**Background**
An integrator builds laser trimming lines for formed sheet and hot-stamped panels. It needs a cutting cell for each customer's hall: a portal with a six-axis arm that hangs over a work table. The integrator adds its own fixtures and light-tight guard. Controller, laser source and chiller stand apart in cabinets. We expect to build 60 cells a year.

**Goals**
- Carry 20 kg at the tool flange, its centre 100 mm in front of the flange and 100 mm off its axis.
- Cut with the nozzle straight down anywhere in a zone of 2.0 by 1.2 m, from 300 to 700 mm above the floor.
- Swing through 90° in 1 s, loaded and stretched.
- Repeat a position within 0.1 mm.
- Follow the sheet by ±8 mm at 150 mm/s without moving the arm.
- Hold fixtures and work of 500 kg on an area of 2.4 by 1.4 m.
- Let the operator change what spatter wears out without disturbing the optics.

**Constraints**
- At most 6.3 m wide, 3.4 m high and 4.5 t; at least 3.4 m clear between the columns at floor level.
- No transport unit longer than 6 m.
- Concrete floors that are not level; anchoring is allowed.
- Metal dust and spatter all day.
- Fibre plug QBH at 1,080 nm, nitrogen at 15 bar, cooling water at 4 bar.
- The cell must unplug from its cabinets. Frame, table and arm must be earthed.
- With power off, the arm must stay where it is.

The maker is a special-machine builder that cuts, bends, welds, machines, paints and assembles. Foundries, forges, gear cutters, moulders, extruders, printing bureaus and electronics houses supply it.

The designer's answer:

**Where the arm hangs and how far it reaches**

1. *The arm is fixed at mid-span.* The zone's far corner lies √(1,000² + 600²) = 1,166 mm from the J1 axis. The beam of light is 285 mm beyond the wrist centre and the shoulder 150 mm off J1, which leaves 731 mm for the links. With the nozzle at 300 mm, the wrist is 1,305 mm below the shoulder. The links must span √(731² + 1,305²) = 1,496 mm. Links of 790 and √(250² + 835²) = 872 mm give 1,662 mm, so the elbow stays bent. A carriage along the beam would need 1,315 mm, but adds another axis, its play and moving supply cables. It loses.

2. *Load cases.* I estimate 35 kg for the upper arm, 45 for the elbow, 20 for the forearm, 7 for the wrist and 8 for the harness. Stretched level, J2 holds 9.81 × (35×0.40 + 8×0.50 + 45×0.79 + 20×1.25 + 7×1.66 + 20×1.88) = 1,250 N m. About J1 the same masses tilt with 1,450 N m and have an inertia near 198 kg m².

**A portal that does not twist**

3. *The beam is a closed box*: chords 420 × 12, webs 505 × 10, S235. Arm and load bend it by only 0.03 mm (2.65 kN, 4.86 m between columns, I = 8.9×10⁸ mm⁴). Twist matters more. With the arm stretched forward, 1,450 N m moves the nozzle, 2.4 m from the beam's axis, by about 0.06 mm. An I-section of the same steel has about 1/500 of the torsion constant.

4. *Columns are box section 450 × 600 × 12*, the 600 side across the beam, where only bending of the columns resists sway. That gives 56 % more stiffness than the other way round. I estimate the first mode at 27 Hz on grouted feet, to be tested.

5. *The frame comes apart* into two columns and a beam of 5.37 m. Each joint has twelve M20 and two dowels, in plates faced after welding. Jack screws level the columns on the floor; eight M24 anchors and grout then hold each one.

**Six joints, each against its load**

6. Each motor has a spring-applied brake, to hold the arm with power off.

| Axis | Needed, N m | Rated / peak, N m |
|---|---|---|
| J1 | acceleration only | 980 / 2,450 |
| J2 | 1,250 | 1,326 / 3,500 |
| J3 | about 410 | 500 / 1,250 |
| J4 | 44, plus forearm and wrist | 63 / 184 |
| J5 | 66 | 78 / 171 |
| J6 | 20 | 36 / 106 |

J4's 44 N m is 20 kg at √(200² + 100²) = 224 mm from the wrist centre. J5 may also have to bear J6's torque, which comes back through the cross shaft: 20 × 9.81 × (0.20 + 0.10) = 59 N m. The weight of forearm and wrist off their axes comes on top. J4 has 63 − 44 = 19 N m left for it; whether that is enough must be worked out from the centres of mass of forearm and wrist. If it isn't, J4 needs a higher ratio. At J5 it is at most 7 × 9.81 × 0.10 = 7 N m, as the whole wrist lies within 100 mm of the axis, so J5 needs 66 N m. A hypoid set of 75 to 1 would give only 1.3 × 75 × 0.6 = 58 N m; the chosen one of 100 to 1 gives 78. That costs speed: 270°/s instead of 360. The amplifier holds J5's peak at 171 N m, to spare the pinion's bearings.

7. *J1 to J3 use cycloidal reducers with their own main bearings.* J1's is hollow, so the cables run along the axis, and a 22:83 spur pair brings in the motor from the side. Its heavy bearings take 3,900 N m of tilt, which leaves 2,450 N m for acceleration and braking. Stops stand beyond the ends of J1, J2 and J3.

8. *The J5 and J6 motors lie lengthwise in the forearm.* Across the J5 axis, one would need 180 mm with shaft and plug, more than the forearm's 162 mm width. Long hypoid pinions drive both joints; J6 goes on through a cross shaft and mitre gears. This keeps the wrist hollow, 44 mm at its narrowest, for the tool's leads.

**Links: iron near the shoulder, aluminium beyond**

9. At 60 sets a year, hollow links suit sand casting with machined seats. Dies would hardly be used, and weldments would need many curved plates. Base is grey iron; turret and upper arm are ductile iron. Elbow housing, forearm and wrist are A356, because 6 kg more at mid-forearm would use up J2's margin. Castings need draft, cored openings and stock on each seat.

**Leads that turn with the arm**

10. The leads make one loop inside the base, where 0.9 m of loose length shares the J1 twist. They pass the J1 tube; two end at the J1 and J2 motors, and the other six swing round the shoulder and lie clamped in a channel of the upper arm. The tool's two leads lie in a slack coil in the forearm for J5 and J6.

**A head that follows the sheet**

11. A short slide carries the head, so that the arm need not correct the gap. It moves ±10 mm between stops on a 4 mm ball screw; 3,000 rpm gives 200 mm/s. The 100 W motor gives 0.32 × 2π / 0.004 × 0.9 = 452 N, against less than 70 N of weight. The insulated nozzle is the electrode of a capacitive gap sensor.

12. Lenses of 100 and 150 mm focal length sit in closed sleeves. Below them a cover glass takes the spatter. It lies in a drawer with two screws, and the nozzle unscrews.

**Table and cladding**

13. The top is 12 mm plate on three 60 × 60 × 4 rails. If all 5 kN lies along one rail, its lower face sees about 87 MPa and it sags 3.5 mm under the work. The slide has only 10 − 8 = 2 mm to spare, so the path must be taught on the loaded table. Four levelling feet can lift the table by 22 mm where the floor is low.

14. Bolted 2 mm sheet keeps dust and spatter off frame and cables. Screw holes are a size large, for the scatter of welded frames.

**How it is made**
- Frame and table: laser-cut or flame-cut plate and sawn sections, welded.
- Cladding: laser-cut DC01, bent where needed, coated.
- Castings: sand cast, milled, painted.
- Spur gears: hobbed 16MnCr5, case-hardened.
- Shafts, tubes and rings: turned.
- Slide and head: mostly milled or turned 6061.
- Forearm guard: printed PA12.
- Bought: motors, reducers, hypoid and mitre gears, bearings, seals, rail, screw, optics, connectors.

**Assembly and service**
1. Stand the columns loose with their inner skins on, bolt on the beam so that it sets the span, level, dowel, anchor. A loose column could tip onto the fitters, so two adjustable props hold each one until it is anchored. The fitters bring them and bolt them to two holes in the cap plate and to the floor, splayed outward so that they hold the column both ways. The crane lets go only when both are tight.
2. Build the arm from the turret outward; press on the J6 ring gear while the wrist is still open, so that a rod can support the shaft's other end.
3. Pull in the leads, grease the gear rooms, fit the covers.
4. Bolt the arm to its pad over two dowels; fit slide and head as a unit with four screws.
5. Fit the rest of the cladding, then level and anchor the table.

Reamed holes on both sides of each turning joint take a gauge, by which zero is found again.

**Check against the brief**
- 20 kg: to be tested. J5 is rated at 78 N m against 66; with the estimated masses J2 has only 6 % in hand at rest. They must be worked out from the model before release; if they come out higher, J2 needs a stronger drive.
- Zone: met for reach. The low corner needs 1,496 of 1,662 mm. J2 goes furthest at the top centre, to −82° of −100°; J3 needs at most 41° of 80°. J1 can't face the last 20° at the rear, so there the wrist must turn the tool sideways. Clearance to each site's fixtures is to be checked.
- 90° in 1 s: to be tested. Peak torque gives 0.74 s without the motor's own inertia.
- 0.1 mm: to be tested; there are no encoders at the joint outputs. As drawn, play in J1's spur pair gives 0.2 / 83 / 36.75 × 1,166 = 0.08 mm at the far corner, and in the mitre gears 0.06 mm. Before that test the gears need less play, or each position an approach from one side.
- ±8 mm at 150 mm/s: met, ±10 mm and 200 mm/s.
- 500 kg: met on strength. Along the area's long edge, 700 mm from the middle, it puts 5 × 700 / 400 = 8.75 kN on the outer rail, which then sees about 140 of S235's 235 MPa. That rail sags 3.5 × 8.75 / 5 = 6 mm, so here too the path depends on teaching under load; the sag at the edge is to be tested. Area: met, 2.77 by 1.61 m against 2.4 by 1.4.
- Wear parts: met, by drawer and nozzle.
- Size: met, 5.64 m wide of 6.3 and 3.06 m high of 3.4. Mass: met, 3.85 t of 4.5 by estimate.
- Opening: met, 3.82 m at the supply plug against 3.4.
- Transport length: met, 5.37 m of 6.
- Floor: jack screws and grout suit the columns, and the table's feet can lift it 22 mm; how far the halls are out of level must be asked of the buyer.
- Dust and spatter: seals and covers are fitted; endurance to be tested.
- Fibre, gas and water: sockets fitted; flows to be tested.
- Unplugging and earth: met, by one electric plug at a column's foot, sockets on the head for fibre and hoses, and separate earth leads.
- Power off: brakes fitted; holding to be tested.

Still open: stretched level toward a column, the arm can hit it, so the controller needs a forbidden zone. J6's motor also turns with J5; both at full speed would ask 6,150 rpm, so their sum must be limited. The tool mount has no breakaway and relies on the gap sensor, which feels only the nozzle; against a blow elsewhere it needs a breakaway, or the controller a collision stop. Fibre and hoses will restrict the wrist's turns; how far must be worked out over the whole zone.

design.py (build123d, millimetres) builds the pieces and their assembly, and ends with product, the parts list, where each made piece names the folder of its shop programs. Its other words: bodies: what moves as one, the first standing still; joins: how the copies of a body hold; joints: a tree, each at 0 in the pose drawn; stops: copies that meet at the end of a range; couples: gears, screws, belts and cables; cables: drawn only; order: each copy with the way it comes from, and how far; show: about six seconds of the product at work; stands: false if it is held, hung or bolted down; mounted: what a wall, door or bench holds; carries: the load of its use; yearly: how many are made in a year; spec: the ratings, loads, sizes and flows of such a product; drives: what moves each axis; tools: tool points with their payload; unit: two parts of one bought reducer or screw; tolerances: datums, sizes and fits that matter, by piece. Part 1 of 5:

FILE: design.py
"""Portal cell for three-dimensional laser cutting: a six-axis arm of 20 kg payload hangs from a clad portal over a table."""

import math
from bisect import bisect
from functools import cache
from itertools import accumulate
from typing import NamedTuple

from build123d import *


class Screws(NamedTuple):
    """Like screws of one joint. A seat lies on the tapped face, with z toward the head; grip is what the screw clamps."""

    size: int
    length: int
    grip: float
    seats: list
    standard: str = "ISO4762"

    def within(self, frame):
        """The same screws, in the coordinates of a piece that is placed at frame."""
        return self._replace(seats=[frame.inverse() * seat for seat in self.seats])


class Plug(NamedTuple):
    """Keyed hybrid plug of a motor, for power, earth, brake and encoder."""

    thread: int
    outside: int
    length: int
    amps: int


class Motor(NamedTuple):
    """AC servo motor. The flange lies on z = 0, the shaft points to +z, the key to +x."""

    frame: int
    pilot: int
    circle: int
    screw: int
    flange: int
    stator: int
    brake: int
    encoder: int
    shaft: int
    shaft_length: int
    plug: Plug


class Reducer(NamedTuple):
    """Two-stage cycloidal reducer. The carrier's face lies on z = 0, the input toward +z."""

    outside: int
    front: int
    seat: int
    body: int
    length: int
    carrier: int
    bore: int


class Turned(NamedTuple):
    """Corners (diameter, z) of a turned piece with z rising, outside and inside, and the places of its O-ring grooves and thread reliefs."""

    outside: list
    inside: list = []
    chamfer: float = 0.5
    grooves: list = []
    reliefs: list = []


def ring(circle, count, start=0):
    """Points on a bolt circle."""
    return [polar(circle / 2, start + 360 * k / count) for k in range(count)]


def polar(radius, angle):
    return radius * math.cos(math.radians(angle)), radius * math.sin(math.radians(angle))


def corners(x, y):
    return [(x, y), (-x, y), (-x, -y), (x, -y)]


def on(plane, points):
    """Seats at these points of a plane."""
    return [plane.location * Pos(*point) for point in points]


def facing(origin, normal):
    """A seat whose z points along normal."""
    return Plane(origin, z_dir=normal).location


def back(plane):
    """The same plane, seen from its other side."""
    return Plane(plane.origin, plane.x_dir, -plane.z_dir)


def radial(plane, radius, *angles):
    """Seats on a cylinder about the plane's z."""
    return [plane.location * Rot(0, 0, angle) * Pos(radius, 0) * Rot(0, 90, 0) for angle in angles]


def motor_screws(motor, length, plane):
    return Screws(motor.screw, length, motor.flange, on(back(plane), ring(motor.circle, 4, 45)))


# ---------------------------------------------------------------- Standards
PITCH = {3: 0.5, 4: 0.7, 5: 0.8, 6: 1, 8: 1.25, 10: 1.5, 12: 1.75, 16: 2, 20: 2.5}  # ISO 261
CLEARANCE = {3: 3.4, 4: 4.5, 5: 5.5, 6: 6.6, 8: 9, 10: 11, 12: 13.5, 16: 18, 20: 22}  # ISO 273
COUNTERBORE = {3: 6.5, 4: 8, 5: 9.5, 6: 11, 8: 14.5, 10: 17.5, 12: 20}
CAP_HEAD = {3: (5.5, 2.5), 4: (7, 3), 5: (8.5, 4), 6: (10, 5), 8: (13, 6), 10: (16, 8), 12: (18, 10), 16: (24, 14), 20: (30, 17)}  # ISO 4762
BUTTON_HEAD = {3: (5.7, 1.65, 2), 4: (7.6, 2.2, 2.5), 5: (9.5, 2.75, 3), 6: (10.5, 3.3, 4), 8: (14, 4.4, 5)}  # ISO 7380
KEY = {12: (4, 2.5, 1.8), 19: (6, 3.5, 2.8), 22: (6, 3.5, 2.8), 24: (8, 4, 3.3)}  # DIN 6885: width, depth in the shaft and in the hub
KEY_PLAY = 0.3  # over its back
PLAY, LARGE_PLAY = 0.04, 0.16  # come off pilots and slip fits, up to 100 mm and over
LEAD_IN, SEAL_LEAD = (0.5, 45), (1.5, 30)  # depth and angle to the axis; the second where a seal passes
RELIEF = (2, 0.7)  # width and depth, for a pitch of 1
EDGE_BREAK = 0.3  # at 45 degrees, on the cut edges of sheets, plates and castings too large to tumble
SPOT_FACE = (12, 1.5)  # diameter and depth, under the screws of the cast covers
DOWEL, SLOT_DEPTH = 6, 9
DOWEL_SLOT = (DOWEL + 1, DOWEL + 0.02)  # length and width: a joint's second locator only clocks it
PRELOAD = 0.02  # by this the inner rings of a pair of bearings are drawn closer than the outer ones
CORD, GROOVE = 2, (2.7, 1.6)  # O-rings; width and depth of their grooves, for 20 to 25 % squeeze
TAPER_PLUG = {8: (1, 8, 4), 10: (1, 8, 5), 16: (1.5, 10, 8)}  # DIN 906: pitch, length, key
PORT, PORT_THREAD = 10, 11  # grease ports, M10 x 1
CLINCH = (5.4, 0.9, 7.9, 2)  # self-clinching nut M4: diameter and length of shank and body
DRAFT, COVER_DRAFT = 1.5, 1 / 50  # degrees; slope

MOUNT_HEIGHT = 2372
SHOULDER_OUT, SHOULDER_DOWN, UPPER_ARM, ELBOW_OFFSET, FOREARM, WRIST_TO_FLANGE = 150, 525, 790, 250, 835, 100
J1, J2, J3, J4, J5, J6 = 10, -38, 42, 90, 11, -5.6
RANGES = {"J1": (-170, 170), "J2": (-100, 160), "J3": (-170, 80), "J4": (-200, 200), "J5": (-180, 180), "J6": (-450, 450)}
OVERRUN = 2.5  # from the ends of J2 and J3 to their buffers
SLIDE_TRAVEL = 20
GAUGE_HOLE = (4, 6)  # reamed, one on each side of a joint: at the joint's zero a two-pin gauge enters both
ARM_SIDE = 108  # from the J1 axis to the upper arm's inner face
CARRIER_RECESS = 4

# Up to the elbow x points to the upper arm's side, y forward, z away from the mount. From the forearm on x points forward.
BASE = Pos(0, 0, MOUNT_HEIGHT) * Rot(180, 0, 0)
TURRET = BASE * Rot(0, 0, J1)
UPPER = TURRET * Pos(0, SHOULDER_OUT, SHOULDER_DOWN) * Rot(-J2, 0, 0)
ARM = UPPER * Plane((ARM_SIDE, 0, 0), (0, 0, 1), (1, 0, 0)).location
ELBOW = UPPER * Pos(0, 0, UPPER_ARM) * Rot(-J3, 0, 0)
FORE = ELBOW * Plane((0, 0, ELBOW_OFFSET), (0, 1, 0), (1, 0, 0)).location * Rot(J4, 0, 0)
WRIST = FORE * Pos(FOREARM, 0, 0) * Rot(0, 0, J5)
FLANGE = WRIST * Rot(J6, 0, 0)
TOOL = FLANGE * Pos(WRIST_TO_FLANGE, 0, 0)

# ---------------------------------------------------------------- Drives
LARGE_PLUG, ELBOW_PLUG, SMALL_PLUG = Plug(40, 46, 56, 70), Plug(23, 28, 40, 30), Plug(16, 21, 26, 16)
LARGE_MOTOR = Motor(130, 110, 145, 8, 13, 150, 48, 36, 22, 50, LARGE_PLUG)
ELBOW_MOTOR = Motor(100, 95, 115, 8, 11, 118, 36, 26, 19, 45, ELBOW_PLUG)
WRIST_MOTOR = Motor(60, 50, 70, 5, 7, 74, 32, 24, 12, 24, SMALL_PLUG)
SLIDE_MOTOR = Motor(40, 30, 46, 3, 5, 42, 22, 16, 8, 20, SMALL_PLUG)
J1_REDUCER = Reducer(250, 6, 63, 200, 70, 170, 100)
J2_REDUCER = Reducer(238, 8, 34, 190, 78, 165, 42)
J3_REDUCER = Reducer(170, 8, 30, 132, 62, 112, 34)
J1_MODULE, J1_PINION_TEETH, J1_WHEEL_TEETH, J1_REDUCTION = 2, 22, 83, 36.75
J2_REDUCTION, J3_REDUCTION = 156, 141
J4_MODULE, J4_PINION_TEETH, J4_WHEEL_TEETH, J4_REDUCTION = 1.25, 45, 67, 50
WRIST_MODULE, WRIST_TEETH, J5_REDUCTION, J6_REDUCTION = 1, 28, 100, 45
MITRE_MODULE, MITRE_TEETH, MITRE_BACKLASH = 2.5, 32, 0.01  # 0.06 mm at the nozzle
LARGE_GEAR, SMALL_GEAR = 30.5, 16.5  # lengths; a gear stands 0.5 past its shaft, so that the end screw clamps it
GEAR_HUB, GEAR_COLLAR = 1.5, 1.5  # the hub's length, and its diameter in shaft diameters
BACKLASH = 0.05  # of the module, off each gear
SHIM = (18, 12, 0.5)  # DIN 988, chosen to set the mesh of each hypoid pinion
BEARING_SHIM = (32, 22, 0.5)  # DIN 988, under the bearing pairs of J5 and J6; chosen so that the retainer nips their outer rings
# Each hypoid pinion thrusts, with 4.7 kN at most, on two preloaded 7201 B set back to back: static safety 2. The long pinions' tails float in a 6001.
PINION_BEARING, TAIL_BEARING, PINION_WAY = (12, 32, 10), (12, 28, 8), 25
PINION_SPACER, J4_SPAN, J4_SPIGOT = (16, 1.8), 28, 40  # tube between the inner rings of a pinion's bearings
GEAR_WASHER = Turned([(18, 0), (18, 2.5)], [(CLEARANCE[5], 0), (CLEARANCE[5], 2.5)], 0)  # thick end plates, which bear their screws' whole preload
SHAFT_WASHER = Turned([(34, 0), (34, 4)], [(CLEARANCE[8], 0), (CLEARANCE[8], 4)], 0)
SCREW_LEAD = 4

# ---------------------------------------------------------------- Leads of the arm: diameter and place in the bundle
HARNESS_LEADS = {"J3": (13, (-7, 0)), "J4": (9, (0, 9)), "J5": (9, (8, 4.5)), "J6": (9, (0, -9)), "Slide": (7, (8, -6)), "Sensor": (5, (2.5, -1))}
HARNESS_AT, HARNESS_SLEEVE, CLAMP_SQUEEZE = 9, 30, 1
BASE_LEADS = {"J1": (16, (-14, -8.5)), "J2": (16, (-14, 8.5)), **{name: (d, (x + HARNESS_AT, y)) for name, (d, (x, y)) in HARNESS_LEADS.items()}}
CLAMP, CLAMP_EYE, CLAMP_CAP, CLAMP_HOLES = (16, 48), 24, 20, [(0, -19), (0, 19)]  # split clamps: the eye lies along x, the halves meet on z = 0

# ---------------------------------------------------------------- Base
FOOT, FOOT_THICK, FOOT_HOLES = 343, 22, 290
BASE_HEIGHT, BASE_WALL, BASE_DECK = 240, 11, 22
BASE_FLARE = [(FOOT_THICK - 4, 169), (60, 162), (BASE_HEIGHT, 149)]  # z, radius
BASE_BOX, BASE_WINDOW = 206, (150, 140)
BASE_BACK = Plane((0, -170, 122), (1, 0, 0), (0, -1, 0))
BASE_INSIDE = back(Plane.XY.offset(BASE_HEIGHT - BASE_DECK))
J1_FACE = Plane.XY.offset(BASE_HEIGHT - 3)
BASE_DOWELS = [(FOOT_HOLES / 2 + 9, 108), (-FOOT_HOLES / 2 - 9, -108)]
BASE_DOWEL, BASE_SLOT_DEPTH = 12, 12
BASE_SLOT = (BASE_DOWEL + 1, BASE_DOWEL + 0.02)  # over the first dowel, which only clocks the arm
BASE_BOLTS = Screws(16, 50, FOOT_THICK - 2, on(Plane.XY, corners(FOOT_HOLES / 2, FOOT_HOLES / 2)))
J1_CARRIER_SCREWS = Screws(12, 35, BASE_DECK - 3, on(back(J1_FACE), ring(142, 9)))
J1_PASSAGE = 72
J1_TUBE = Turned([(100, 0), (100, 6), (J1_PASSAGE - PLAY, 6), (J1_PASSAGE - PLAY, 35), (65, 35), (65, 150)], [(58, 0), (58, 150)], 1, [(J1_PASSAGE, 30)])
J1_TUBE_AT = Pos(0, 0, BASE_HEIGHT - BASE_DECK - 6)
J1_STOP_RADIUS, J1_LUG, J1_LUG_PAD = 150, (20, 34, 16), (64, 46)  # met 1.4 degrees past the ends of the range
BASE_GAUGES = radial(Plane.XY.offset(224), 150, -33.75)
J1_TUBE_SCREWS = Screws(5, 14, 6, on(BASE_INSIDE, ring(86, 4, 45)))
PLATE_SIZE, PLATE_THICK = (186, 176), 3  # connector plate
PLATE_SCREWS = Screws(5, 12, PLATE_THICK, on(BASE_BACK, corners(85, 62) + [(85, 0), (-85, 0)]))
SOCKET_AT, BATTERY_AT, BATTERY_LEAD, BOARD_AT = (0, -36), (0, 52), (0, 60), (0, 28)
SOCKET_SIZE, SOCKET_CUTOUT, SOCKET_HOLES, HOOD_HEIGHT = (120, 43), (112, 35), corners(65, 16), 60  # heavy-duty connector, size 24B
CABLE_CLAMP, CLAMP_POST, CLAMP_POSTS = (64, 60, 16), 45, [(-18, -6), (18, -6)]  # behind the socket
POST_SCREWS = Screws(5, 12, PLATE_THICK, on(Plane.XY, CLAMP_POSTS))
CABLE_CLAMP_SCREWS = Screws(5, 30, CABLE_CLAMP[2], [facing((x, y, -CLAMP_POST), (0, 0, -1)) for x, y in CLAMP_POSTS])
SOCKET_SCREWS = Screws(4, 10, 5, on(Plane.XY, SOCKET_HOLES))
HOOD_SCREWS = Screws(4, 12, 6, on(Plane.XY.offset(18), [(53, 14), (-53, -14)]))
BATTERY_SCREWS = Screws(4, 10, 5, on(Plane.XY, [(52, 0), (-52, 0)]))
BATTERY_BOARD, BATTERY_BOARD_HOLES, BOARD_THICK, STANDOFF = (90, 44), corners(40, 17), 1.6, (4.2, 3, 10)
BATTERY_IN, BATTERY_OUT = (0, 13), (-30, -8)  # pin 1 of the board's connectors

# ---------------------------------------------------------------- Turret and shoulder cover
J1_SEAT = J1_FACE.offset(J1_REDUCER.seat)
DISC_RADIUS, DISC_THICK, DISC_RIM = 135, 56, 46
J1_CENTRES = J1_MODULE * (J1_PINION_TEETH + J1_WHEEL_TEETH) / 2
J1_MOTOR = back(Plane.XY.offset(366)).shift_origin((0, -J1_CENTRES, 366))
J1_CASE_SCREWS = Screws(10, 60, 45, on(back(J1_SEAT), [p for p in ring(224, 16) if abs(p[0]) > 1]))
TOOLING_HOLE, TURRET_TOOLING = 8.5, on(back(J1_SEAT), [polar(112, angle) for angle in (0, 45, 135, 180)])  # for the machining fixture
J1_MOTOR_SCREWS = motor_screws(LARGE_MOTOR, 25, J1_MOTOR)
J1_SLEEVE_END = J1_FACE.offset(82)
J1_WHEEL_SCREWS = Screws(5, 16, 7, on(J1_SLEEVE_END, ring(86, 8)))
J2_AXIS = Plane((0, SHOULDER_OUT, SHOULDER_DOWN), (0, 1, 0), (1, 0, 0))
J2_FACE = back(J2_AXIS.offset(ARM_SIDE + CARRIER_RECESS))
J2_SEAT = back(J2_FACE.offset(J2_REDUCER.seat))
J2_BARREL = 125
J2_CASE_SCREWS = Screws(10, 30, 15, on(J2_SEAT, ring(214, 16, 11.25)))
J2_MOTOR_SCREWS = motor_screws(LARGE_MOTOR, 25, J2_AXIS)
J1_PIN_AT, J1_PIN, J1_PIN_SEAT = back(J1_SEAT).shift_origin((0, J1_STOP_RADIUS, J1_SEAT.origin.Z)), 25, 36  # it bends in an overrun, takes 850 J and is renewed
J1_STOP_PIN = Turned([(J1_PIN + 0.05, -J1_PIN_SEAT), (J1_PIN + 0.05, 57)], chamfer=1)
J2_STOP_RADIUS, J2_DOG_TURN, J2_LUG = 152, 25, (46, 48, 90, 106)  # cast lugs: width, from and to beside the dog, top
J2_LUGS = [(J2_AXIS.rotated((90 + J2_DOG_TURN - end + side * OVERRUN, 0, 0)), side) for end, side in zip(RANGES["J2"], (1, -1))]
TURRET_GAUGES = radial(J1_SEAT.offset(12), DISC_RADIUS, -33.75) + radial(J2_AXIS.offset(68), J2_BARREL, 180)
J1_PORTS, J2_PORTS = (radial(J1_SEAT.offset(22), DISC_RADIUS, 11.25, 191.25), 48), (radial(J2_AXIS.offset(20), J2_BARREL + 2, 0, 90), 75)  # seats and depth
TURRET_OUTLINE = [(-112, -221), (46, -221), (123, -85), (123, 22), (84, 84), (30, 100), (-76, 100), (-112, 58)]
SHOULDER_SEAM, SHOULDER_CORNER, COVER_WALL, LIP = -53, 18, 5, 18
LIP_GAP, LIP_TAPE = 2, (3, 14)  # foam tape fills the gap between cast lip and cast cover
SHOULDER_OUTLINE = [(-110, -128), (-78, -164), (76, -164), (122, -85), (122, 22), (83, 83), (30, 99), (-75, 99), (-110, 58)]
SHOULDER_CREST = SHOULDER_OUTLINE[:6] + [(22, 142), (-75, 142), (-110, 100)]
SHOULDER_END = [(-92, -82), (-66, -108), (52, -108), (84, -62), (84, 14), (58, 56), (16, 84), (-66, 84), (-92, 58)]
SHOULDER_COVER = [  # place along the axis, outline, draft off it, shift of the inner corner
    (SHOULDER_SEAM, SHOULDER_OUTLINE, 0, 0), (-78, SHOULDER_OUTLINE, 0, -2.5), (-108, SHOULDER_CREST, 0, -2.5), (-250, SHOULDER_CREST, 142 * COVER_DRAFT, 1.5), (-305, SHOULDER_END, 0, COVER_WALL),
]
GUIDE_FACE, GUIDE_EYE, GUIDE_THICK = J2_AXIS.offset(50), (-164, -118), 10
GUIDE_OUTLINE = [(-188, -142), (-112, -142), (-91, -126), (-91, -96), (-112, -96), (-134, GUIDE_EYE[1]), (-188, GUIDE_EYE[1])]
GUIDE_CLAMP = Plane((*GUIDE_EYE, GUIDE_THICK - CLAMP[0] / 2), (0, 0, 1), (0, 1, 0))
GUIDE_CLAMP_SCREWS = Screws(4, 35, CLAMP_EYE, on(GUIDE_CLAMP, CLAMP_HOLES))
GUIDE_SCREWS = Screws(5, 14, 4.5, on(GUIDE_FACE, [(-100, -104), (-100, -122)]))
SHOULDER_SCREW_SIDES = (2, 3, 4, 7)

# ---------------------------------------------------------------- Upper arm: x along it, z outward from its inner face
ARM_PARTING = 22
ARM_ROWS = [  # x, half width, top
    (-116, 116, 88), (10, 116, 96), (60, 106, 102), (120, 88, 106), (190, 79, 108), (400, 75, 108),
    (640, 74, 108), (715, 79, 104), (780, 88, 84), (UPPER_ARM + 88, 88, 46),
]
ARM_ROOM, ARM_ROOM_HALF, ARM_WALL = (100, 716), 64, 9  # cored hollow
CHANNEL_FROM, CHANNEL_TO, CHANNEL_WIDTH, CHANNEL_TOP = 125, 700, 52, 104
J2_HUB_WEB, J3_HUB_WEB = 24, 20
ARM_TOOLING, GATE_LAND = on(back(Plane.XY), [(x, 0) for x in (200, 350, 510, 660)]), -112.5  # for fixture and runner
J2_CARRIER_SCREWS = Screws(12, 40, J2_HUB_WEB - CARRIER_RECESS, on(Plane.XY.offset(CARRIER_RECESS), ring(130, 12)))
ARM_END = Plane.XY.shift_origin((UPPER_ARM, 0, 0))
J3_CARRIER_SCREWS = Screws(10, 30, J3_HUB_WEB - CARRIER_RECESS, on(ARM_END.offset(CARRIER_RECESS), ring(86, 9)))
CHANNEL_COVER, CHANNEL_COVER_AT = (340, 84), Plane((420, 0, CHANNEL_TOP), (1, 0, 0), (0, 0, 1))
CHANNEL_SCREWS = Screws(5, 10, 2, on(CHANNEL_COVER_AT, corners(155, 34) + [(0, 34), (0, -34)]), "ISO7380")
ARM_CLAMPS = [CHANNEL_COVER_AT.location * Pos(x, 0, -CLAMP_EYE) for x in (-140, 140)]
CLAMP_SCREWS = Screws(4, 35, CLAMP_EYE + 2, [clamp * Pos(*spot) for clamp in ARM_CLAMPS for spot in CLAMP_HOLES])
J2_DOG_AT, J2_DOG = Plane(Rot(0, 0, J2_DOG_TURN) * Pos(J2_STOP_RADIUS, 0, ARM_PARTING)), (46, 38, 66)  # cast on the inner face
J2_BUFFER, J2_BUFFER_AT = (40, 32), 44  # each takes 600 J in 19 mm, at 70 kN
J2_BUFFER_STUDS = Screws(8, 10, 0, [J2_DOG_AT.location * Rot(0, 0, turn) * Pos(0, J2_DOG[1] / 2) * Rot(-90 - DRAFT, 0, 0) * Pos(0, J2_BUFFER_AT) for turn in (0, 180)])
J3_STOP_RADIUS, J3_LUG_TURN, J3_LUG = 116, 31, (34, 44)  # two cast lugs
ARM_GAUGES = [facing((x, half, ARM_PARTING), (0, 1, 0)) for x, half in ((0, ARM_ROWS[0][1]), (UPPER_ARM, ARM_ROWS[-1][1]))]

# ---------------------------------------------------------------- Elbow housing and cover
J3_AXIS = Plane.YZ
J3_FACE = back(J3_AXIS.offset(ARM_SIDE + CARRIER_RECESS))
J3_SEAT = back(J3_FACE.offset(J3_REDUCER.seat))
J3_MOTOR = J3_AXIS.offset(20)
J3_CASE_SCREWS = Screws(8, 30, 13, on(J3_SEAT, ring(151, 12, 15)))
J3_MOTOR_SCREWS = motor_screws(ELBOW_MOTOR, 25, J3_MOTOR)
J3_BARREL = 88
J3_PORTS = radial(J3_AXIS.offset(38), J3_BARREL + 1.5, 0, 180), 45
ELBOW_OUTLINE = [(-102, -100), (-78, -122), (66, -122), (102, -78), (102, 92), (-102, 92)]
ELBOW_END = [(-92, -95), (-73, -112), (61, -112), (92, -74), (92, 82), (-92, 82)]
ELBOW_COVER = [(0, ELBOW_OUTLINE, 0, 0), (-LIP, ELBOW_OUTLINE, 0, 0), (-158, ELBOW_OUTLINE, 140 * COVER_DRAFT, 2), (-168, ELBOW_END, 0, COVER_WALL)]
ELBOW_TOOLING, RIB_TOOLING = on(back(J3_AXIS), [(-77, -66), (-70, 88), (60, 85)]), on(back(J3_AXIS).offset(LIP), [(76, -60)])
J3_DOG_RIB = J3_AXIS.rotated((sum(RANGES["J3"]) / 2 + 90, 0, 0))
BUFFER_AT, BUFFER, DOG_PILOT = Plane(J3_DOG_RIB.location * Pos(J3_STOP_RADIUS, 0, J3_SEAT.origin.X)), (56, 31.6, 24), (26, 8)
STOP_DOG = Turned([(DOG_PILOT[0] - PLAY, 0.5 - DOG_PILOT[1]), (DOG_PILOT[0] - PLAY, 0), (32, 0), (32, BUFFER[2])],
                  [(CLEARANCE[12], 0.5 - DOG_PILOT[1]), (CLEARANCE[12], 11), (COUNTERBORE[12], 11), (COUNTERBORE[12], BUFFER[2])])
DOG_SCREWS = Screws(12, 45, 11 + DOG_PILOT[1], [BUFFER_AT.offset(-DOG_PILOT[1]).location])
ELBOW_CLAMP = Plane((-LIP - CLAMP_EYE, 78, 58), (0, -1, 0), (-1, 0, 0))  # under the cover
ELBOW_CLAMP_SCREWS = Screws(4, 60, 2 * CLAMP_EYE, on(ELBOW_CLAMP.offset(-CLAMP_EYE), CLAMP_HOLES))
GROMMET_HOLE = 36  # open to the cover's rim by a slot, so that the cover comes off with the harness in place
ELBOW_CORNER, ELBOW_SCREW_SIDES = 12, (1, 3, 5)
ELBOW_ENTRY, ELBOW_EXIT = (Plane((ELBOW_CLAMP.origin.X, s * (102 - CLAMP_EYE * COVER_DRAFT), ELBOW_CLAMP.origin.Z), (1, s * COVER_DRAFT, 0), (-COVER_DRAFT, s, 0)) for s in (1, -1))
J4_AXIS = Plane((0, 0, ELBOW_OFFSET), (1, 0, 0), (0, 1, 0))
J4_BARREL, J4_REAR, J4_FRONT = 100, -34, 82
J4_BEARING = (80, 165, 22, 97, 148, 10)  # crossed rollers: bore, outside, width, bolt circles, holes
J4_SHOULDER = J4_AXIS.offset(J4_FRONT - J4_BEARING[2])
J4_PORTS = radial(J4_AXIS.offset(-4), J4_BARREL, 0, -120), 36
ELBOW_GAUGES = radial(J3_AXIS.offset(72), J3_BARREL, 180) + radial(J4_AXIS.offset(72), J4_BARREL, 0)
ELBOW_MOUNTS = Screws(8, 12, 0, [seat for along in (-8, 32) for seat in radial(J4_AXIS.offset(along), J4_BARREL, -90)])  # for the bracket of fibre and hoses
NECK_FOOT, NECK_DRIVE_SIDE, NECK_ARM_SIDE = 94, 92, 70
NECK_TUNNEL, TUNNEL_CORNER, TUNNEL_MOUTH = 69, 28, 14
J4_CENTRES = J4_MODULE * (J4_PINION_TEETH + J4_WHEEL_TEETH) / 2
J4_HYPOID_OFFSET, J4_PINION_Y = 40, 26
J4_DRIVE = Plane((-NECK_DRIVE_SIDE, J4_PINION_Y, ELBOW_OFFSET - J4_HYPOID_OFFSET), (0, 0, -1), (-1, 0, 0))  # x toward the motor
J4_CASE, J4_CASE_AT, J4_CASE_FLOOR, J4_CASE_ROOMS = (166, 102, 31), 31, 8, (90, 62)
J4_CASE_SPOTS = [(-45, 28), (-45, -28), (104, 40), (104, -40), (42, 43), (42, -43)]  # the first pair stays behind the seat of the J4 bearing
J4_CASE_SCREWS = Screws(5, 45, J4_CASE[2] + 2, on(J4_DRIVE, J4_CASE_SPOTS))
J4_MOTOR = Plane.XY.shift_origin((J4_CENTRES, 0, 0))
J4_MOTOR_SCREWS = motor_screws(WRIST_MOTOR, 14, J4_MOTOR)
J4_BEARING_SCREWS = Screws(5, 30, 16.5, on(J4_SHOULDER, ring(J4_BEARING[4], J4_BEARING[5], 18)))
J4_RING_SCREWS = Screws(5, 20, 11, on(J4_AXIS.offset(J4_FRONT), ring(182, 6, 30)))
J4_COVER_SCREWS = Screws(5, 14, 5, on(back(J4_AXIS.offset(J4_REAR)), ring(156, 6, 30)))
J4_SEAL_RING = Turned([(196, 0), (196, 17), (150, 17), (142, 21)], [(173, 0), (173, GROOVE[1]), (130, GROOVE[1]), (130, 16), (114, 16), (114, 21)], 1)
J4_REAR_COVER = Turned([(136 - LARGE_PLAY, -8), (136 - LARGE_PLAY, 0), (172, 0), (172, 5), (96, 5), (86, 10)], [(120, -8), (120, -3), (70, -3), (70, 7), (58, 7), (58, 10)], grooves=[(136, -4)])

# ---------------------------------------------------------------- Forearm: x along it from the J3 line, z along J5
ROOT_JOURNAL, ROOT_END, ROOT_SPIGOT = 110, 106, J4_BEARING[0] - PLAY
ROOT = [(ROOT_SPIGOT - 1, J4_FRONT - 6), (ROOT_SPIGOT, J4_FRONT - 5.5), (ROOT_SPIGOT, J4_FRONT), (ROOT_JOURNAL - 1.5, J4_FRONT), (ROOT_JOURNAL, J4_FRONT + 2), (ROOT_JOURNAL, ROOT_END)]
FOREARM_ROWS = [  # x, half width, bottom, top, fullness above and below, widest line
    (ROOT_END, 72, -74, 72, (2, 2), 0), (190, 68, -78, 66, (2.1, 2.2), -8), (300, 72, -92, 60, (2.3, 3), -32),
    (420, 80, -116, 56, (2.6, 5), -62), (520, 81, -126, 52, (2.8, 5), -70), (570, 81, -134, 18, (3.4, 5), -74),
    (620, 81, -139, -24, (5, 5), -78), (665, 81, -139, -42, (5, 5), -82), (712, 81, -139, -72, (5, 5), -85),
    (820, 81, -139, -73, (5, 5), -85), (FOREARM + 81, 81, -139, -73, (5, 5), -85),
]
FOREARM_ROOM = [
    (ROOT_END + 12, 64, -67, 64, (2, 2), -1), (190, 61, -71, 59, (2.1, 2.2), -8), (300, 64, -84, 53, (2.3, 3), -31),
    (420, 66, -108, 49, (2.8, 6), -60), (520, 66, -119, 44, (3.2, 8), -68), (566, 66, -127, 11, (4.2, 8), -72),
    (612, 66, -133, -29, (8, 8), -77), (642, 66, -133, -40, (8, 8), -80),
]
PASSAGE, ROOT_BORE, MOUTH = 62, 56, (560, 644, 36)
GUARD_OUTLINE = [(545, -76), (700, -86), (700, 70), (525, 70), (505, -15)]
GUARD_MOUTH, GUARD_LIP = 56, 2  # the opening ends in an upright round, with a blunt lip over the casting's edge
MOUTH_SCREWS = Screws(4, 10, 2.4, [facing((x, s * 81, z), (0, s, 0)) for x, z in ((585, -68), (682, -76)) for s in (-1, 1)], "ISO7380")
PAN_FROM, PAN_FACE = 428, -91
PAN_JOINT = back(Plane.XY.offset(PAN_FACE))
PAN_SPOTS = [(x, y) for x in (455, 560, 665, 760) for y in (-72, 72)] + [(FOREARM + x, y) for x, y in (polar(71, -65), polar(71, 0), polar(71, 65))]
PAN_NOTCHES, PAN_NOTCH = [Pos(x, y) * Rot(0, 0, math.degrees(math.atan2(y, max(x - FOREARM, 0)))) for x, y in PAN_SPOTS], (12, 10)
PAN_SCREWS = Screws(4, 16, 9, on(PAN_JOINT, PAN_SPOTS))
J4_GEAR_FACE = Plane.YZ.offset(J4_FRONT - J4_BEARING[2])
J4_GEAR_SCREWS = Screws(5, 45, 36, on(back(Plane.YZ.offset(J4_FRONT)), ring(J4_BEARING[3], J4_BEARING[5], 18)))
J4_TUBE = Turned([(107 - LARGE_PLAY, 0), (107 - LARGE_PLAY, 4), (55, 4), (55, 98)], [(50, 0), (50, 98)])
J4_TUBE_AT = back(J4_GEAR_FACE).offset(10).location
WRIST_BEARING = (55, 120, 15, 65, 105, 8)  # crossed rollers, as J4_BEARING
J5_AXIS = Plane.XY.shift_origin((FOREARM, 0, 0))
J5_BOSS, J5_BOSS_TOP = 63, -60
J5_SHOULDER = PAN_FACE + WRIST_BEARING[2]
J5_BEARING_SCREWS = Screws(5, 20, 9.5, on(back(J5_AXIS.offset(J5_SHOULDER)), ring(WRIST_BEARING[4], WRIST_BEARING[5], 22.5)))
WRIST_OFFSET, WRIST_CENTRES = 32, WRIST_MODULE * WRIST_TEETH  # hypoid offset
WRIST_SHAFTS = [(WRIST_OFFSET, -109), (-WRIST_OFFSET, -111)]  # y and z of the J5 and the J6 pinion
WRIST_MOTORS = [(y, z + WRIST_CENTRES) for y, z in WRIST_SHAFTS]
MOTOR_PLATE_AT, MOTOR_PLATE_THICK = Plane.YZ.offset(596), 8
MOTOR_PLATE = [(-40, -129), (40, -129), (62, -114), (62, -50), (-62, -50), (-62, -114)]
MOTOR_RELIEF = (580, 612, 64.5, 26)  # from, to, half width and depth in the pan
BLOCK_AT, BLOCK_LENGTH, BLOCK_WIDTH, BLOCK_BOTTOM, BLOCK_HEAD, GEAR_ROOM = MOTOR_PLATE_AT.offset(MOTOR_PLATE_THICK), 168, 108, -129, 34, 23
GEAR_POCKET, BLOCK_CORNER, WRIST_SPAN = 32, 9, BLOCK_LENGTH - GEAR_ROOM - TAIL_BEARING[2]
# A bulkhead of the pan shuts the ring gears' room: its milled saddle squeezes a rubber strip in a groove round the block
DAM_AT, DAM_THICK, DAM_GROOVE, DAM_SECTION = Plane.YZ.offset(708), 8, (12, 3), 5
BULKHEAD, SADDLE_GAP = 18, 1
SADDLE = (BLOCK_WIDTH / 2 + SADDLE_GAP, PAN_FACE - BLOCK_BOTTOM + SADDLE_GAP)  # half width, depth
PAN_PORTS = [facing((800, side * 79.5, -106), (0, side, 0)) for side in (1, -1)], 23
RETAINER_AT, RETAINER_THICK = BLOCK_AT.offset(BLOCK_LENGTH), 5
RETAINER_SCREWS = Screws(4, 16, RETAINER_THICK, on(RETAINER_AT, [(side * y, z) for side in (1, -1) for y, z in ((10, -97), (10, -123), (49, -97))]), "ISO7380")
FOREARM_GAUGES = [facing((ROOT_END + 6, 0, 71.5), (0, 0, 1)), facing((FOREARM, 81, -84), (0, 1, 0))]
BLOCK_SCREWS = Screws(5, 40, 32, on(PAN_JOINT, [(x, y) for x in (665, 750) for y in (-9, 9)]))
BLOCK_DOWELS = on(PAN_JOINT, [(682, 0), (735, 0)])
MOTOR_PLATE_SCREWS = Screws(5, 12, 2.5, on(back(BLOCK_AT), [(0, 68), (0, 95), (0, 121)]))
MOTOR_PLATE_DOWELS = on(back(BLOCK_AT), [(0, 81), (0, 111)])
WRIST_MOTOR_SCREWS = Screws(5, 14, WRIST_MOTOR.flange, on(back(MOTOR_PLATE_AT), [(y + u, -z + v) for y, z in WRIST_MOTORS for u, v in ring(WRIST_MOTOR.circle, 4, 45)]))

# ---------------------------------------------------------------- Wrist: origin where J5 and J6 cross
WRIST_REAR, WRIST_FRONT, WRIST_BARREL, WRIST_RING, WRIST_FOOT = -58, 83, 58, 70, 80
J6_SHOULDER = Plane.YZ.offset(WRIST_FRONT - WRIST_BEARING[2])
J5_GEAR_SCREWS = Screws(5, 35, 23, on(back(Plane.XY.offset(J5_SHOULDER)), ring(WRIST_BEARING[3], WRIST_BEARING[5], 22.5)))
J6_BEARING_SCREWS = Screws(5, 20, 9.5, on(J6_SHOULDER, ring(WRIST_BEARING[4], WRIST_BEARING[5], 22.5)))
J6_RING_SCREWS = Screws(4, 14, 7, on(Plane.YZ.offset(WRIST_FRONT), ring(129, 6)))
J6_SEAL_RING = Turned([(2 * WRIST_RING, 0), (2 * WRIST_RING, 12)], [(110, 0), (110, 9), (94, 9), (94, 12)])
SPACER = Turned([(76, 0), (76, 2)], [(55.2, 0), (55.2, 2)], 0)  # fitted to set the mitre gears' play
FLANGE_SCREWS = Screws(5, 35, 28, on(J6_SHOULDER.offset(-2), ring(WRIST_BEARING[3], WRIST_BEARING[5], 22.5)))
TOOL_FLANGE = Turned([(78, 0), (78, 1), (90, 1), (90, 17)], [(55, 0), (55, 8), (50, 8), (50, 17)])  # ring pattern round the 50 mm bore
J6_TUBE = Turned([(55 - PLAY, 0), (55 - PLAY, 143), (55.09, 144), (55.09, 152)], [(50, 0), (50, 152)])
LEAD_BUSH = Turned([(56, -6), (56, 0), (50.09, 0), (50.09, 10)], [(53, -6), (48, -4.5), (45, -2), (44, 1), (44, 10)])  # bell mouth of that tube
WRIST_GAUGES = [facing((0, 56.5, 0), (0, 1, 0)), facing((75, 0, WRIST_RING), (0, 0, 1))]
# The cross shaft runs in two preloaded 32005 X, back to back: 7 kN each at J6's peak, against 32 kN. Their sleeve centres wrist, J5 bearing and ring gear
CROSS_BEARING, CROSS_BEARINGS = (25, 47, 15), (-99, -71)
CROSS_LOW, CROSS_TOP = (z + CROSS_BEARING[2] for z in CROSS_BEARINGS)
CROSS_SLEEVE = Turned([(76, CROSS_BEARINGS[0]), (76, PAN_FACE - 4), (WRIST_BEARING[0] - PLAY, PAN_FACE - 4), (WRIST_BEARING[0] - PLAY, CROSS_TOP)],
                      [(CROSS_BEARING[1], CROSS_BEARINGS[0]), (CROSS_BEARING[1], CROSS_LOW), (40, CROSS_LOW), (40, CROSS_BEARINGS[1]), (CROSS_BEARING[1], CROSS_BEARINGS[1]), (CROSS_BEARING[1], CROSS_TOP)])
CROSS_SEAT, CROSS_PRESS, CROSS_ENDS, CROSS_KEY = 24, 0.05, (-120.5, -37.5), 18  # each gear is pressed on, which holds 200 N m without play, and has two keys besides
CROSS_SHAFT = Turned([
    (CROSS_SEAT + CROSS_PRESS, CROSS_ENDS[0]), (CROSS_SEAT + CROSS_PRESS, CROSS_BEARINGS[0] + 0.5), (CROSS_BEARING[0], CROSS_BEARINGS[0] + 1.5), (CROSS_BEARING[0], CROSS_LOW + PRELOAD),
    (31, CROSS_LOW + PRELOAD), (31, CROSS_BEARINGS[1]),
    (CROSS_BEARING[0], CROSS_BEARINGS[1]), (CROSS_BEARING[0], CROSS_TOP - 1.5), (CROSS_SEAT + CROSS_PRESS, CROSS_TOP - 0.5), (CROSS_SEAT + CROSS_PRESS, CROSS_ENDS[1]),
])
CROSS_SCREWS = Screws(8, 16, 4.5, [Pos(0, 0, CROSS_ENDS[1]), Pos(0, 0, CROSS_ENDS[0]) * Rot(180, 0, 0)], "ISO7380")

# ---------------------------------------------------------------- Slide and head: origin on the flange, z up the beam of light
ADAPTER, ADAPTER_CORNER, ADAPTER_LENGTH, ADAPTER_EXIT = 76, 6, 96, 62
EXIT_HOLE, EXIT_AT = 28, Pos(ADAPTER_EXIT, 0, ADAPTER / 2)
EXIT_GROMMET = (14, 32, 2)  # length in the hole, collar's diameter and height
TOOL_LANES = {"Slide": -4, "Sensor": 4}  # the tool's two leads lie side by side through the wrist and the adapter
COAX_LEAD, GROMMET_NIP = 2.5, 0.5  # the nozzle's lead, and how tight the tool's grommets are on their leads
SLIDE_BACK = Plane.YZ.offset(ADAPTER_LENGTH)
SLIDE_WIDTH, SLIDE_THICK, SLIDE_BOTTOM, SLIDE_TOP = 80, 12, -120, 104
SLIDE_FACE = SLIDE_BACK.offset(SLIDE_THICK)
ADAPTER_SCREWS = Screws(6, 60, 51, on(Plane.YZ, ring(78, 4, 45)))
ADAPTER_DOWEL = (0, 33)
ADAPTER_GAUGES = [facing((10, 0, ADAPTER / 2), (0, 0, 1)) * Pos(0, 12)]
EAR, EAR_THICK, EAR_HOLES = (56, 22), 14, 49  # slide and head come off the adapter as a unit, by screws beside the guard
SLIDE_SCREWS = Screws(6, 25, SLIDE_THICK, on(SLIDE_BACK, corners(EAR_HOLES, 13)))
EAR_DOWELS = on(SLIDE_BACK, [(-EAR_HOLES, 0), (EAR_HOLES, 0)])
RAIL_Y, RAIL_FROM, RAIL_TO, RAIL_HEIGHT = 19, -115, 45, 28  # 15 mm profile rail
RAIL_AXIS = Plane((SLIDE_FACE.origin.X, RAIL_Y, 0), (0, -1, 0), (0, 0, 1))
RAIL_SCREWS = Screws(4, 16, 9.7, on(SLIDE_FACE, [(RAIL_Y, z) for z in range(RAIL_FROM + 20, RAIL_TO, 60)]))
RAIL_DOWELS = on(SLIDE_FACE, [(RAIL_Y - 10.5, z) for z in (RAIL_FROM + 15, RAIL_TO - 15)])  # the rail's flank lies against them
LEAD_SCREW = Plane.XY.shift_origin((SLIDE_FACE.origin.X + 22, -19, 0))
CARRIAGE_AT, CARRIAGE_LENGTH, CARRIAGE_THICK = -32, 64, 18
CARRIAGE_BACK = SLIDE_FACE.offset(RAIL_HEIGHT)
CARRIAGE_FACE, CARRIAGE_NECK = CARRIAGE_BACK.offset(CARRIAGE_THICK), (55, 3.5)
CARRIAGE_SCREWS = Screws(4, 14, 9.5, on(CARRIAGE_BACK, [(RAIL_Y + y, CARRIAGE_AT + z) for y, z in corners(13, 13)]))
HEAD_DOWELS = on(CARRIAGE_FACE, [(y, CARRIAGE_AT) for y in (-19, 19)])
NUT_FACE = LEAD_SCREW.offset(CARRIAGE_AT + CARRIAGE_LENGTH / 2)
BALL_NUT = 24
NUT_SCREWS = Screws(4, 16, 10, on(NUT_FACE, corners(*polar(16, 60))))
SLIDE_STOPS = Screws(5, 8, 0, on(SLIDE_FACE, [(-3, CARRIAGE_AT + way * ((CARRIAGE_LENGTH + SLIDE_TRAVEL + CAP_HEAD[5][0]) / 2)) for way in (-1, 1)]))
THRUST_FROM, THRUST_BLOCK, THRUST_BEARING = 50, 42, (8, 22, 7)  # two preloaded 708 A, back to back
COUPLING, COUPLING_AT, FLAT = (19, 8, 23), 72, 0.5  # its screws bear on flats of both shafts
COUPLING_SEATS = [facing((COUPLING[0] / 2, 0, z), (1, 0, 0)) for z in (6, 17)]
THRUST_SCREWS = Screws(4, 14, 7, on(back(SLIDE_FACE), [(-19 + y, -77 + z) for y, z in corners(15, 12)]))
THRUST_DOWELS = on(SLIDE_FACE, [(LEAD_SCREW.origin.Y + y, 77) for y in (-15, 15)])
SLIDE_MOTOR_AT = back(LEAD_SCREW.offset(SLIDE_TOP))
SLIDE_MOTOR_SCREWS = motor_screws(SLIDE_MOTOR, 10, SLIDE_MOTOR_AT)
GUARD_THICK, GUARD_BEND, GUARD_GAP = 2, 3, 0.5  # a tray that shuts the slide all round; the head covers its window
GUARD_SCREWS = Screws(4, 10, GUARD_THICK, [facing((ADAPTER_LENGTH + SLIDE_THICK / 2, side * SLIDE_WIDTH / 2, z), (0, side, 0)) for side in (1, -1) for z in (-106, 38)], "ISO7380")
HEAD_SIZE, HEAD_BOTTOM, HEAD_TOP, BLOCK_TOP, HEAD_PILOT = 62, -132, 40, 104, 38
HEAD = TOOL * Pos(CARRIAGE_FACE.origin.X + HEAD_SIZE / 2, 0, 0)
BODY_DOWELS = [HEAD.inverse() * TOOL * seat for seat in HEAD_DOWELS]
HEAD_SCREWS = Screws(5, 60, 52.5, on(Plane.YZ.offset(-HEAD_SIZE / 2), [(y, CARRIAGE_AT + z) for y, z in corners(23, 25)]))
LENS, LENS_EDGE, FOCUS_LENS_AT, COLLIMATOR_LENS_AT = 30, 5, -96, 71  # their flat faces
COLLIMATOR_SCREWS = Screws(4, 50, 42, on(Plane.XY.offset(HEAD_TOP), corners(22, 22)))
LENS_BORE, LENS_SEAT, LENS_THREAD, LENS_RING = 34, 9, 6, (30.5, 27, 2.5)  # each lens is shut in a sleeve of its own by a ring, M30.5 x 0.5; an O-ring presses the sleeves apart
SLEEVE = (COLLIMATOR_LENS_AT - FOCUS_LENS_AT - GROOVE[1]) / 2 + LENS_SEAT - LENS_EDGE
SLEEVES = [Pos(0, 0, (COLLIMATOR_LENS_AT + FOCUS_LENS_AT) / 2) * Rot(turn, 0, 0) * Pos(0, 0, GROOVE[1] / 2) for turn in (180, 0)]
LENS_SLEEVE = Turned([(LENS_BORE - 0.1, 0), (LENS_BORE - 0.1, SLEEVE)],
                     [(26, 0), (26, SLEEVE - LENS_SEAT), (LENS, SLEEVE - LENS_SEAT), (LENS, SLEEVE - LENS_THREAD), (LENS_RING[0], SLEEVE - LENS_THREAD), (LENS_RING[0], SLEEVE)], 0.3)
TUBE_GUIDE, TUBE_DEPTH, FOCUS_SHIFT = 30, 23, 4  # the fibre moves 4 mm each way, the focus 9 mm
COLLIMATOR_TUBE = Turned([(TUBE_GUIDE - PLAY, -TUBE_DEPTH), (TUBE_GUIDE - PLAY, 5), (36, 5), (36, 23), (44, 23), (44, 59)], [(22.4, -TUBE_DEPTH), (22.4, 43), (24, 43), (24, 59)], grooves=[(TUBE_GUIDE, -19.5)])
FOCUS_RING = Turned([(50, 0), (50, 2), (46, 2), (46, 15), (44, 16)], [(36, 0), (36, 15.5), (37, 16)], 0)  # M36 x 1.5
KEEPER, KEEPER_BORE = 4, [(50.5, 2.1), (47, 4)]  # holds the ring by its collar, so that it drives the tube both ways
KEEPER_SCREWS = Screws(3, 10, KEEPER, on(Plane.XY.offset(BLOCK_TOP), corners(26.5, 12)))
# The tip of the key screw runs in a closed slot, which keeps the tube from turning and from coming out; the clamp screw bears on a sunk flat. Angle, width, floor
TUBE_SLOTS, TUBE_SLOTS_AT = [(-90, 4.2, 12.7), (0, 6, 14)], -9
FOCUS_KEY = Screws(4, 12, 0, radial(Plane.XY.offset(BLOCK_TOP + TUBE_SLOTS_AT), 25, TUBE_SLOTS[0][0]))
FOCUS_CLAMP = facing((HEAD_SIZE / 2, 0, BLOCK_TOP + TUBE_SLOTS_AT), (1, 0, 0))
GRIP_AT, GRIP = Plane((HEAD_SIZE / 2, 0, HEAD_TOP + 7), (0, 1, 0), (1, 0, 0)), (42, 10, 3)  # recess by which the block is lifted off its pilot
DRAWER_AT, DRAWER_SLOT = Plane((HEAD_SIZE / 2, 0, -108), (0, 1, 0), (1, 0, 0)), (44, 11, 51)
DRAWER_FRONT, DRAWER_GASKET = [(-29, -10), (29, -10), (29, 11), (-29, 11)], (1, 0.8)  # free and squeezed
DRAWER_SCREWS = Screws(3, 12, 4 + DRAWER_GASKET[1], on(DRAWER_AT, [(24.5, 6), (-24.5, 6)]))
GLASS, GAS_ROOM, GLASS_SEAL, GLASS_SEAL_ROOM = 5, 22, (32.3, 24, 3.5), (32, 3)
CONE_LENGTH, CERAMIC, NOZZLE_LENGTH = 64, 10, 36
CONE_SPIGOT, CENTRING, HEAD_RING = (40, 6), 0.5, 30  # four set screws shift the cone by its spigot, to centre the nozzle on the beam
CONE = Turned([(CONE_SPIGOT[0], -CONE_SPIGOT[1]), (CONE_SPIGOT[0], 0), (58, 0), (58, 5), (34, 5), (34, 26), (22, CONE_LENGTH)],
              [(GAS_ROOM, -CONE_SPIGOT[1]), (GAS_ROOM, 40), (14.9, 40), (14.9, 54), (16, 54), (16, CONE_LENGTH)])
CENTRING_SEATS = radial(Plane.XY.offset(HEAD_BOTTOM + CONE_SPIGOT[1] / 2), HEAD_SIZE / 2, 0, 90, 180, 270)
CONE_AT = back(Plane.XY.offset(HEAD_BOTTOM))
CONE_SCREWS = Screws(3, 10, 5, on(CONE_AT, ring(49, 4, 45)))
NOZZLE = Turned([(11, -7.5), (12, -7), (12, 0), (16, 0), (16, 6), (5, NOZZLE_LENGTH)], [(7.5, -7.5), (7.5, 14), (6, 14), (6, 25), (4, 25), (4, 33), (2, 33), (2, NOZZLE_LENGTH)], 0, reliefs=[(12, -RELIEF[0] / 2)])
GAS_PORT = facing((0, -HEAD_SIZE / 2, HEAD_BOTTOM + 12.5), (0, -1, 0))
WATER_PORTS, WATER_WAY = [facing((0, HEAD_SIZE / 2, z), (0, 1, 0)) for z in (54, 82)], Pos(0, 22, BLOCK_TOP)
SENSOR_BOX, SENSOR_AT = (48, 70, 20), Plane((0, HEAD_SIZE / 2, -62), (-1, 0, 0), (0, 1, 0))
SENSOR_BUSHES = [facing((-9 * way, way * SENSOR_BOX[1] / 2, 11), (0, way, 0)) for way in (-1, 1)]

SENSOR_BOARD, SENSOR_BOARD_HOLES = (38, 48), [(14.5, 19.5), (-14.5, -19.5)]
SENSOR_LEAD, SENSOR_TIP = (-9, 19), (9.5, -19)  # pin 1 of the board's connectors
SENSOR_BOARD_SCREWS = Screws(3, 10, 3 + BOARD_THICK, on(SENSOR_AT, SENSOR_BOARD_HOLES))
SENSOR_SCREWS = Screws(3, 25, SENSOR_BOX[2], on(SENSOR_AT, [(0, 30.5), (0, -30.5)]), "ISO7380")

# ---------------------------------------------------------------- Columns: origin on the floor in the outer face, x outward
PORTAL_WIDTH, PORTAL_HEIGHT, COLUMN_DEPTH, EAVES, PLINTH = 5600, 3060, 800, 2950, 322
INNER_FOOT, INNER_LEAN, CREASE_FOOT, CREASE_LEAN, FACET_SLOPE = -850, 3, -743, 6.3, 0.32
SKIN, BEND_RADIUS, SEAM, LAP = 2, 6, 4, 36
COLUMNS = [Rot(0, 0, turn) * Pos(PORTAL_WIDTH / 2, 0, 0) for turn in (0, 180)]
FOOT_PLATE, FOOT_PLATE_AT = (880, 860, 25), -420
CORE, CORE_WALL, CORE_AT = (450, 600), 12, -370  # deepest across the beam, where the portal sways most
ANCHORS = [(x, y) for x in (-700, CORE_AT, -90) for y in (-350, 0, 350) if (x, y) != (CORE_AT, 0)]
JACKS = [(x, y) for x in (-780, -170) for y in (-345, 345)]  # M20, for the screws that level a column until it is grouted
GUSSET, GUSSET_OFFSET = (90, 260, 12), 150
JOINT_PLATE, JOINT_WIDTH, BEAM_FLANGE, CAP_FROM, CAP_TO, CAP_WIDTH = 23, 600, 480, -720, -4, CORE[1] + 20  # faced from 25 after welding
SKIN_RAIL, SKIN_RAIL_Y, SKIN_ROWS = (40, 40, 5), 275, (90, 260, 420, 1350, 2280)
LAP_ROWS = (70, 270, 420, 1250, 2050, 2880)
ENTRY, ENTRY_AT, EARTH_EXIT = (360, 236), (-117, 175), (-112, -74)
EARTH_SPOTS = [(-745, -190), (-745, -60)]  # on the foot plate, behind the entry panel

# ---------------------------------------------------------------- Beam: origin at mid-span, level with the skin's lower edge
BEAM_EDGE, BEAM_WIDTH, BEAM_DEPTH, BELLY, BELLY_END, BELLY_LEAN = 2400, 600, 633, 165, 16, 0.3
BEAM = Pos(0, 0, BEAM_EDGE)
POCKET_HALF, POCKET_BACK, SKIN_RETURN = 290, 228, 56
CHORD, WEB, WEB_Y = (5340, 420, 12), (5340, 505, 10), 188
LIFTING_HOLE, LIFTING_HOLES = 60, [(x, 150) for x in (-1550, 1550)]  # in the webs
LOW_BEARER, TOP_BEARER, BEARER_LENGTH = (30, 20), (40, 80, 5), 580
CORE_BOTTOM = SKIN + LOW_BEARER[1]
CORE_TOP = CORE_BOTTOM + 2 * CHORD[2] + WEB[1]
CAP_TOP = BEAM_EDGE + CORE_BOTTOM - JOINT_PLATE
DIAPHRAGMS, BEARERS = (-2620, -2240, -200, 200, 2240, 2620), (-1950, -1200, -450, 450, 1200, 1950)
PAD = (500, CHORD[1] - 20, BEAM_EDGE + CORE_BOTTOM - MOUNT_HEIGHT)
HANGERS, HANGER_THICK = (POCKET_HALF + 4, 1600), 5
JOINT_SPOTS = [(CORE_AT + x, y) for x in range(-200, 201, 80) for y in (-258, 258)]
JOINT_DOWELS = [(CORE_AT + 160, 262), (CORE_AT - 160, -262)]  # reamed through both plates once they are bolted
PROP_HOLES = [(-65, 120), (-65, -120)]  # M20, beside the beam's flange, for the props that hold a column until it is anchored
JOINT_BOLTS = Screws(20, 45, JOINT_PLATE, on(Plane.XY.offset(CAP_TOP), JOINT_SPOTS))

# ---------------------------------------------------------------- Table
TABLE, TABLE_HEIGHT, TABLE_CORNER, TABLE_TOP = (2780, 1620), 260, 90, 12
SKIRT, SKIRT_GAP, SKIRT_ARCH = 3, 5, 222
TABLE_RAIL, TABLE_RAILS, TABLE_BEAM, TABLE_BEAM_AT, TABLE_BEAM_LENGTH = (60, 60, 4), (-400, 0, 400), (100, 150, 5), TABLE[0] / 2 - SKIRT - 50, 1400
TABLE_FEET, NUT_PLATE = corners(TABLE_BEAM_AT, 620), (70, 70, 25)
TABLE_UNDER = TABLE_HEIGHT - TABLE_TOP
TABLE_BEAMS = [Rot(0, 0, turn) * Pos(TABLE_BEAM_AT, TABLE_BEAM_LENGTH / 2, TABLE_UNDER - TABLE_BEAM[1] / 2) * Rot(90, 0, 0) for turn in (0, 180)]
NUT_PLATE_AT, FOOT_HEIGHT = TABLE_UNDER - TABLE_BEAM[1] - NUT_PLATE[2], 120
FOOT_SOLE, FOOT_TAB = (80, 8), 70  # each foot is anchored through a tab
FEET = [Pos(x, y) * Rot(0, 0, -math.copysign(90, y)) for x, y in TABLE_FEET]
SKIRT_SCREWS = Screws(5, 10, SKIRT, [facing((-SKIRT, y, z), (1, 0, 0)) for y in (-560, 0, 560) for z in (125, 220)], "ISO7380")  # the end skirts come off for levelling
END_SKIRTS = [Rot(0, 0, turn) * Pos(TABLE[0] / 2, 0) for turn in (0, 180)]

# ---------------------------------------------------------------- Earth screws on portal, table and base, each with x toward its lead
EARTH_LEAD, TERMINAL, SPRING_WASHER = 4.5, 1.7, (9.2, 5.1, 1.2)
EARTH_SCREWS = Screws(5, 8, TERMINAL + SPRING_WASHER[2], [
    *[COLUMNS[0] * Pos(*spot, FOOT_PLATE[2]) * Rot(0, 0, 180) for spot in EARTH_SPOTS],
    Pos(TABLE_BEAM_AT, 0, TABLE_UNDER - TABLE_BEAM[1]) * Rot(180, 0, -90),
    BASE * BASE_INSIDE.location * Rot(0, 0, 100) * Pos(58, 0),
])
EARTH_STUD, PLATE_STUD_AT, PANEL_STUD_AT = (5, 12), (62, 20), (80, 40)  # clinched into connector plate and entry panel, whose seats stay bare


# ================================================================ Features
UP, DOWN = (Align.CENTER, Align.CENTER, Align.MIN), (Align.CENTER, Align.CENTER, Align.MAX)


def outline(plane, points, radius=0, inset=0):
    """Sketch of an anticlockwise polygon, drawn in by inset, with round corners."""
    points = [Vector(point) for point in points]
    inward = [(b - a).normalized().rotate(Axis.Z, 90) for a, b in zip(points, points[1:] + points[:1])]
    with BuildSketch(plane) as sketch:
        Polygon(*[p + (a + b) * inset / (1 + a.dot(b)) for p, a, b in zip(points, inward[-1:] + inward, inward)], align=None)
        if radius:
            fillet(sketch.vertices(), radius)
    return sketch.sketch


def oblong(x0, x1, y0, y1):
    return [(x0, y0), (x1, y0), (x1, y1), (x0, y1)]


def block(plane, points, height, radius=0, taper=0, inset=0, mode=Mode.ADD):
    """Extrudes a polygon along the plane's z."""
    extrude(outline(plane, points, radius, inset), height, taper=taper, mode=mode)


def spun(plane, profile, mode=Mode.ADD):
    """Revolves a closed profile of (diameter, z) about the plane's z."""
    with BuildSketch(Plane(plane.origin, plane.x_dir, -plane.y_dir)) as sketch:
        Polygon(*[(d / 2, z) for d, z in profile], align=None)
    revolve(sketch.sketch, Axis(plane.origin, plane.z_dir), mode=mode)


def disc(plane, outside, z0, z1, inside=0, mode=Mode.ADD):
    spun(plane, [(inside, z0), (outside, z0), (outside, z1), (inside, z1)], mode)


def flare(lead):
    """How far a lead-in widens its bore on each side."""
    return lead[0] * math.tan(math.radians(lead[1]))


def bore(plane, *steps, lead=LEAD_IN):
    """A stepped bore of (diameter, depth) under the plane, with a lead-in at its mouth; a third value gives a step a lead-in of its own."""
    profile, top = [(0, 0)], 0
    for diameter, depth, *own in steps:
        lead = own[0] if own else lead
        profile += [(diameter + 2 * flare(lead), -top), (diameter, -top - lead[0])] if lead else [(diameter, -top)]
        profile, top, lead = profile + [(diameter, -depth)], depth, 0
    spun(plane, profile + [(0, -top)], Mode.SUBTRACT)


def holes(seats, diameter, depth, align=DOWN):
    with Locations(*seats):
        Cylinder(diameter / 2, depth, align=align, mode=Mode.SUBTRACT)


def thread_depth(screws):
    return math.ceil(screws.length - screws.grip + 1.5 * PITCH[screws.size])


def tapped(screws, through=0):
    """Tapped holes for the screws: blind, with the core hole two pitches deeper, or through a wall."""
    holes(screws.seats, screws.size, through or thread_depth(screws))
    if not through:
        holes(screws.seats, screws.size - PITCH[screws.size], thread_depth(screws) + 2 * PITCH[screws.size])


def cleared(screws, sink=0):
    """Clearance holes for the screws, with counterbores that rise by sink from under the heads."""
    holes([seat * Pos(0, 0, -1) for seat in screws.seats], CLEARANCE[screws.size], screws.grip + 1, UP)
    if sink:
        holes([seat * Pos(0, 0, screws.grip) for seat in screws.seats], COUNTERBORE[screws.size], sink, UP)
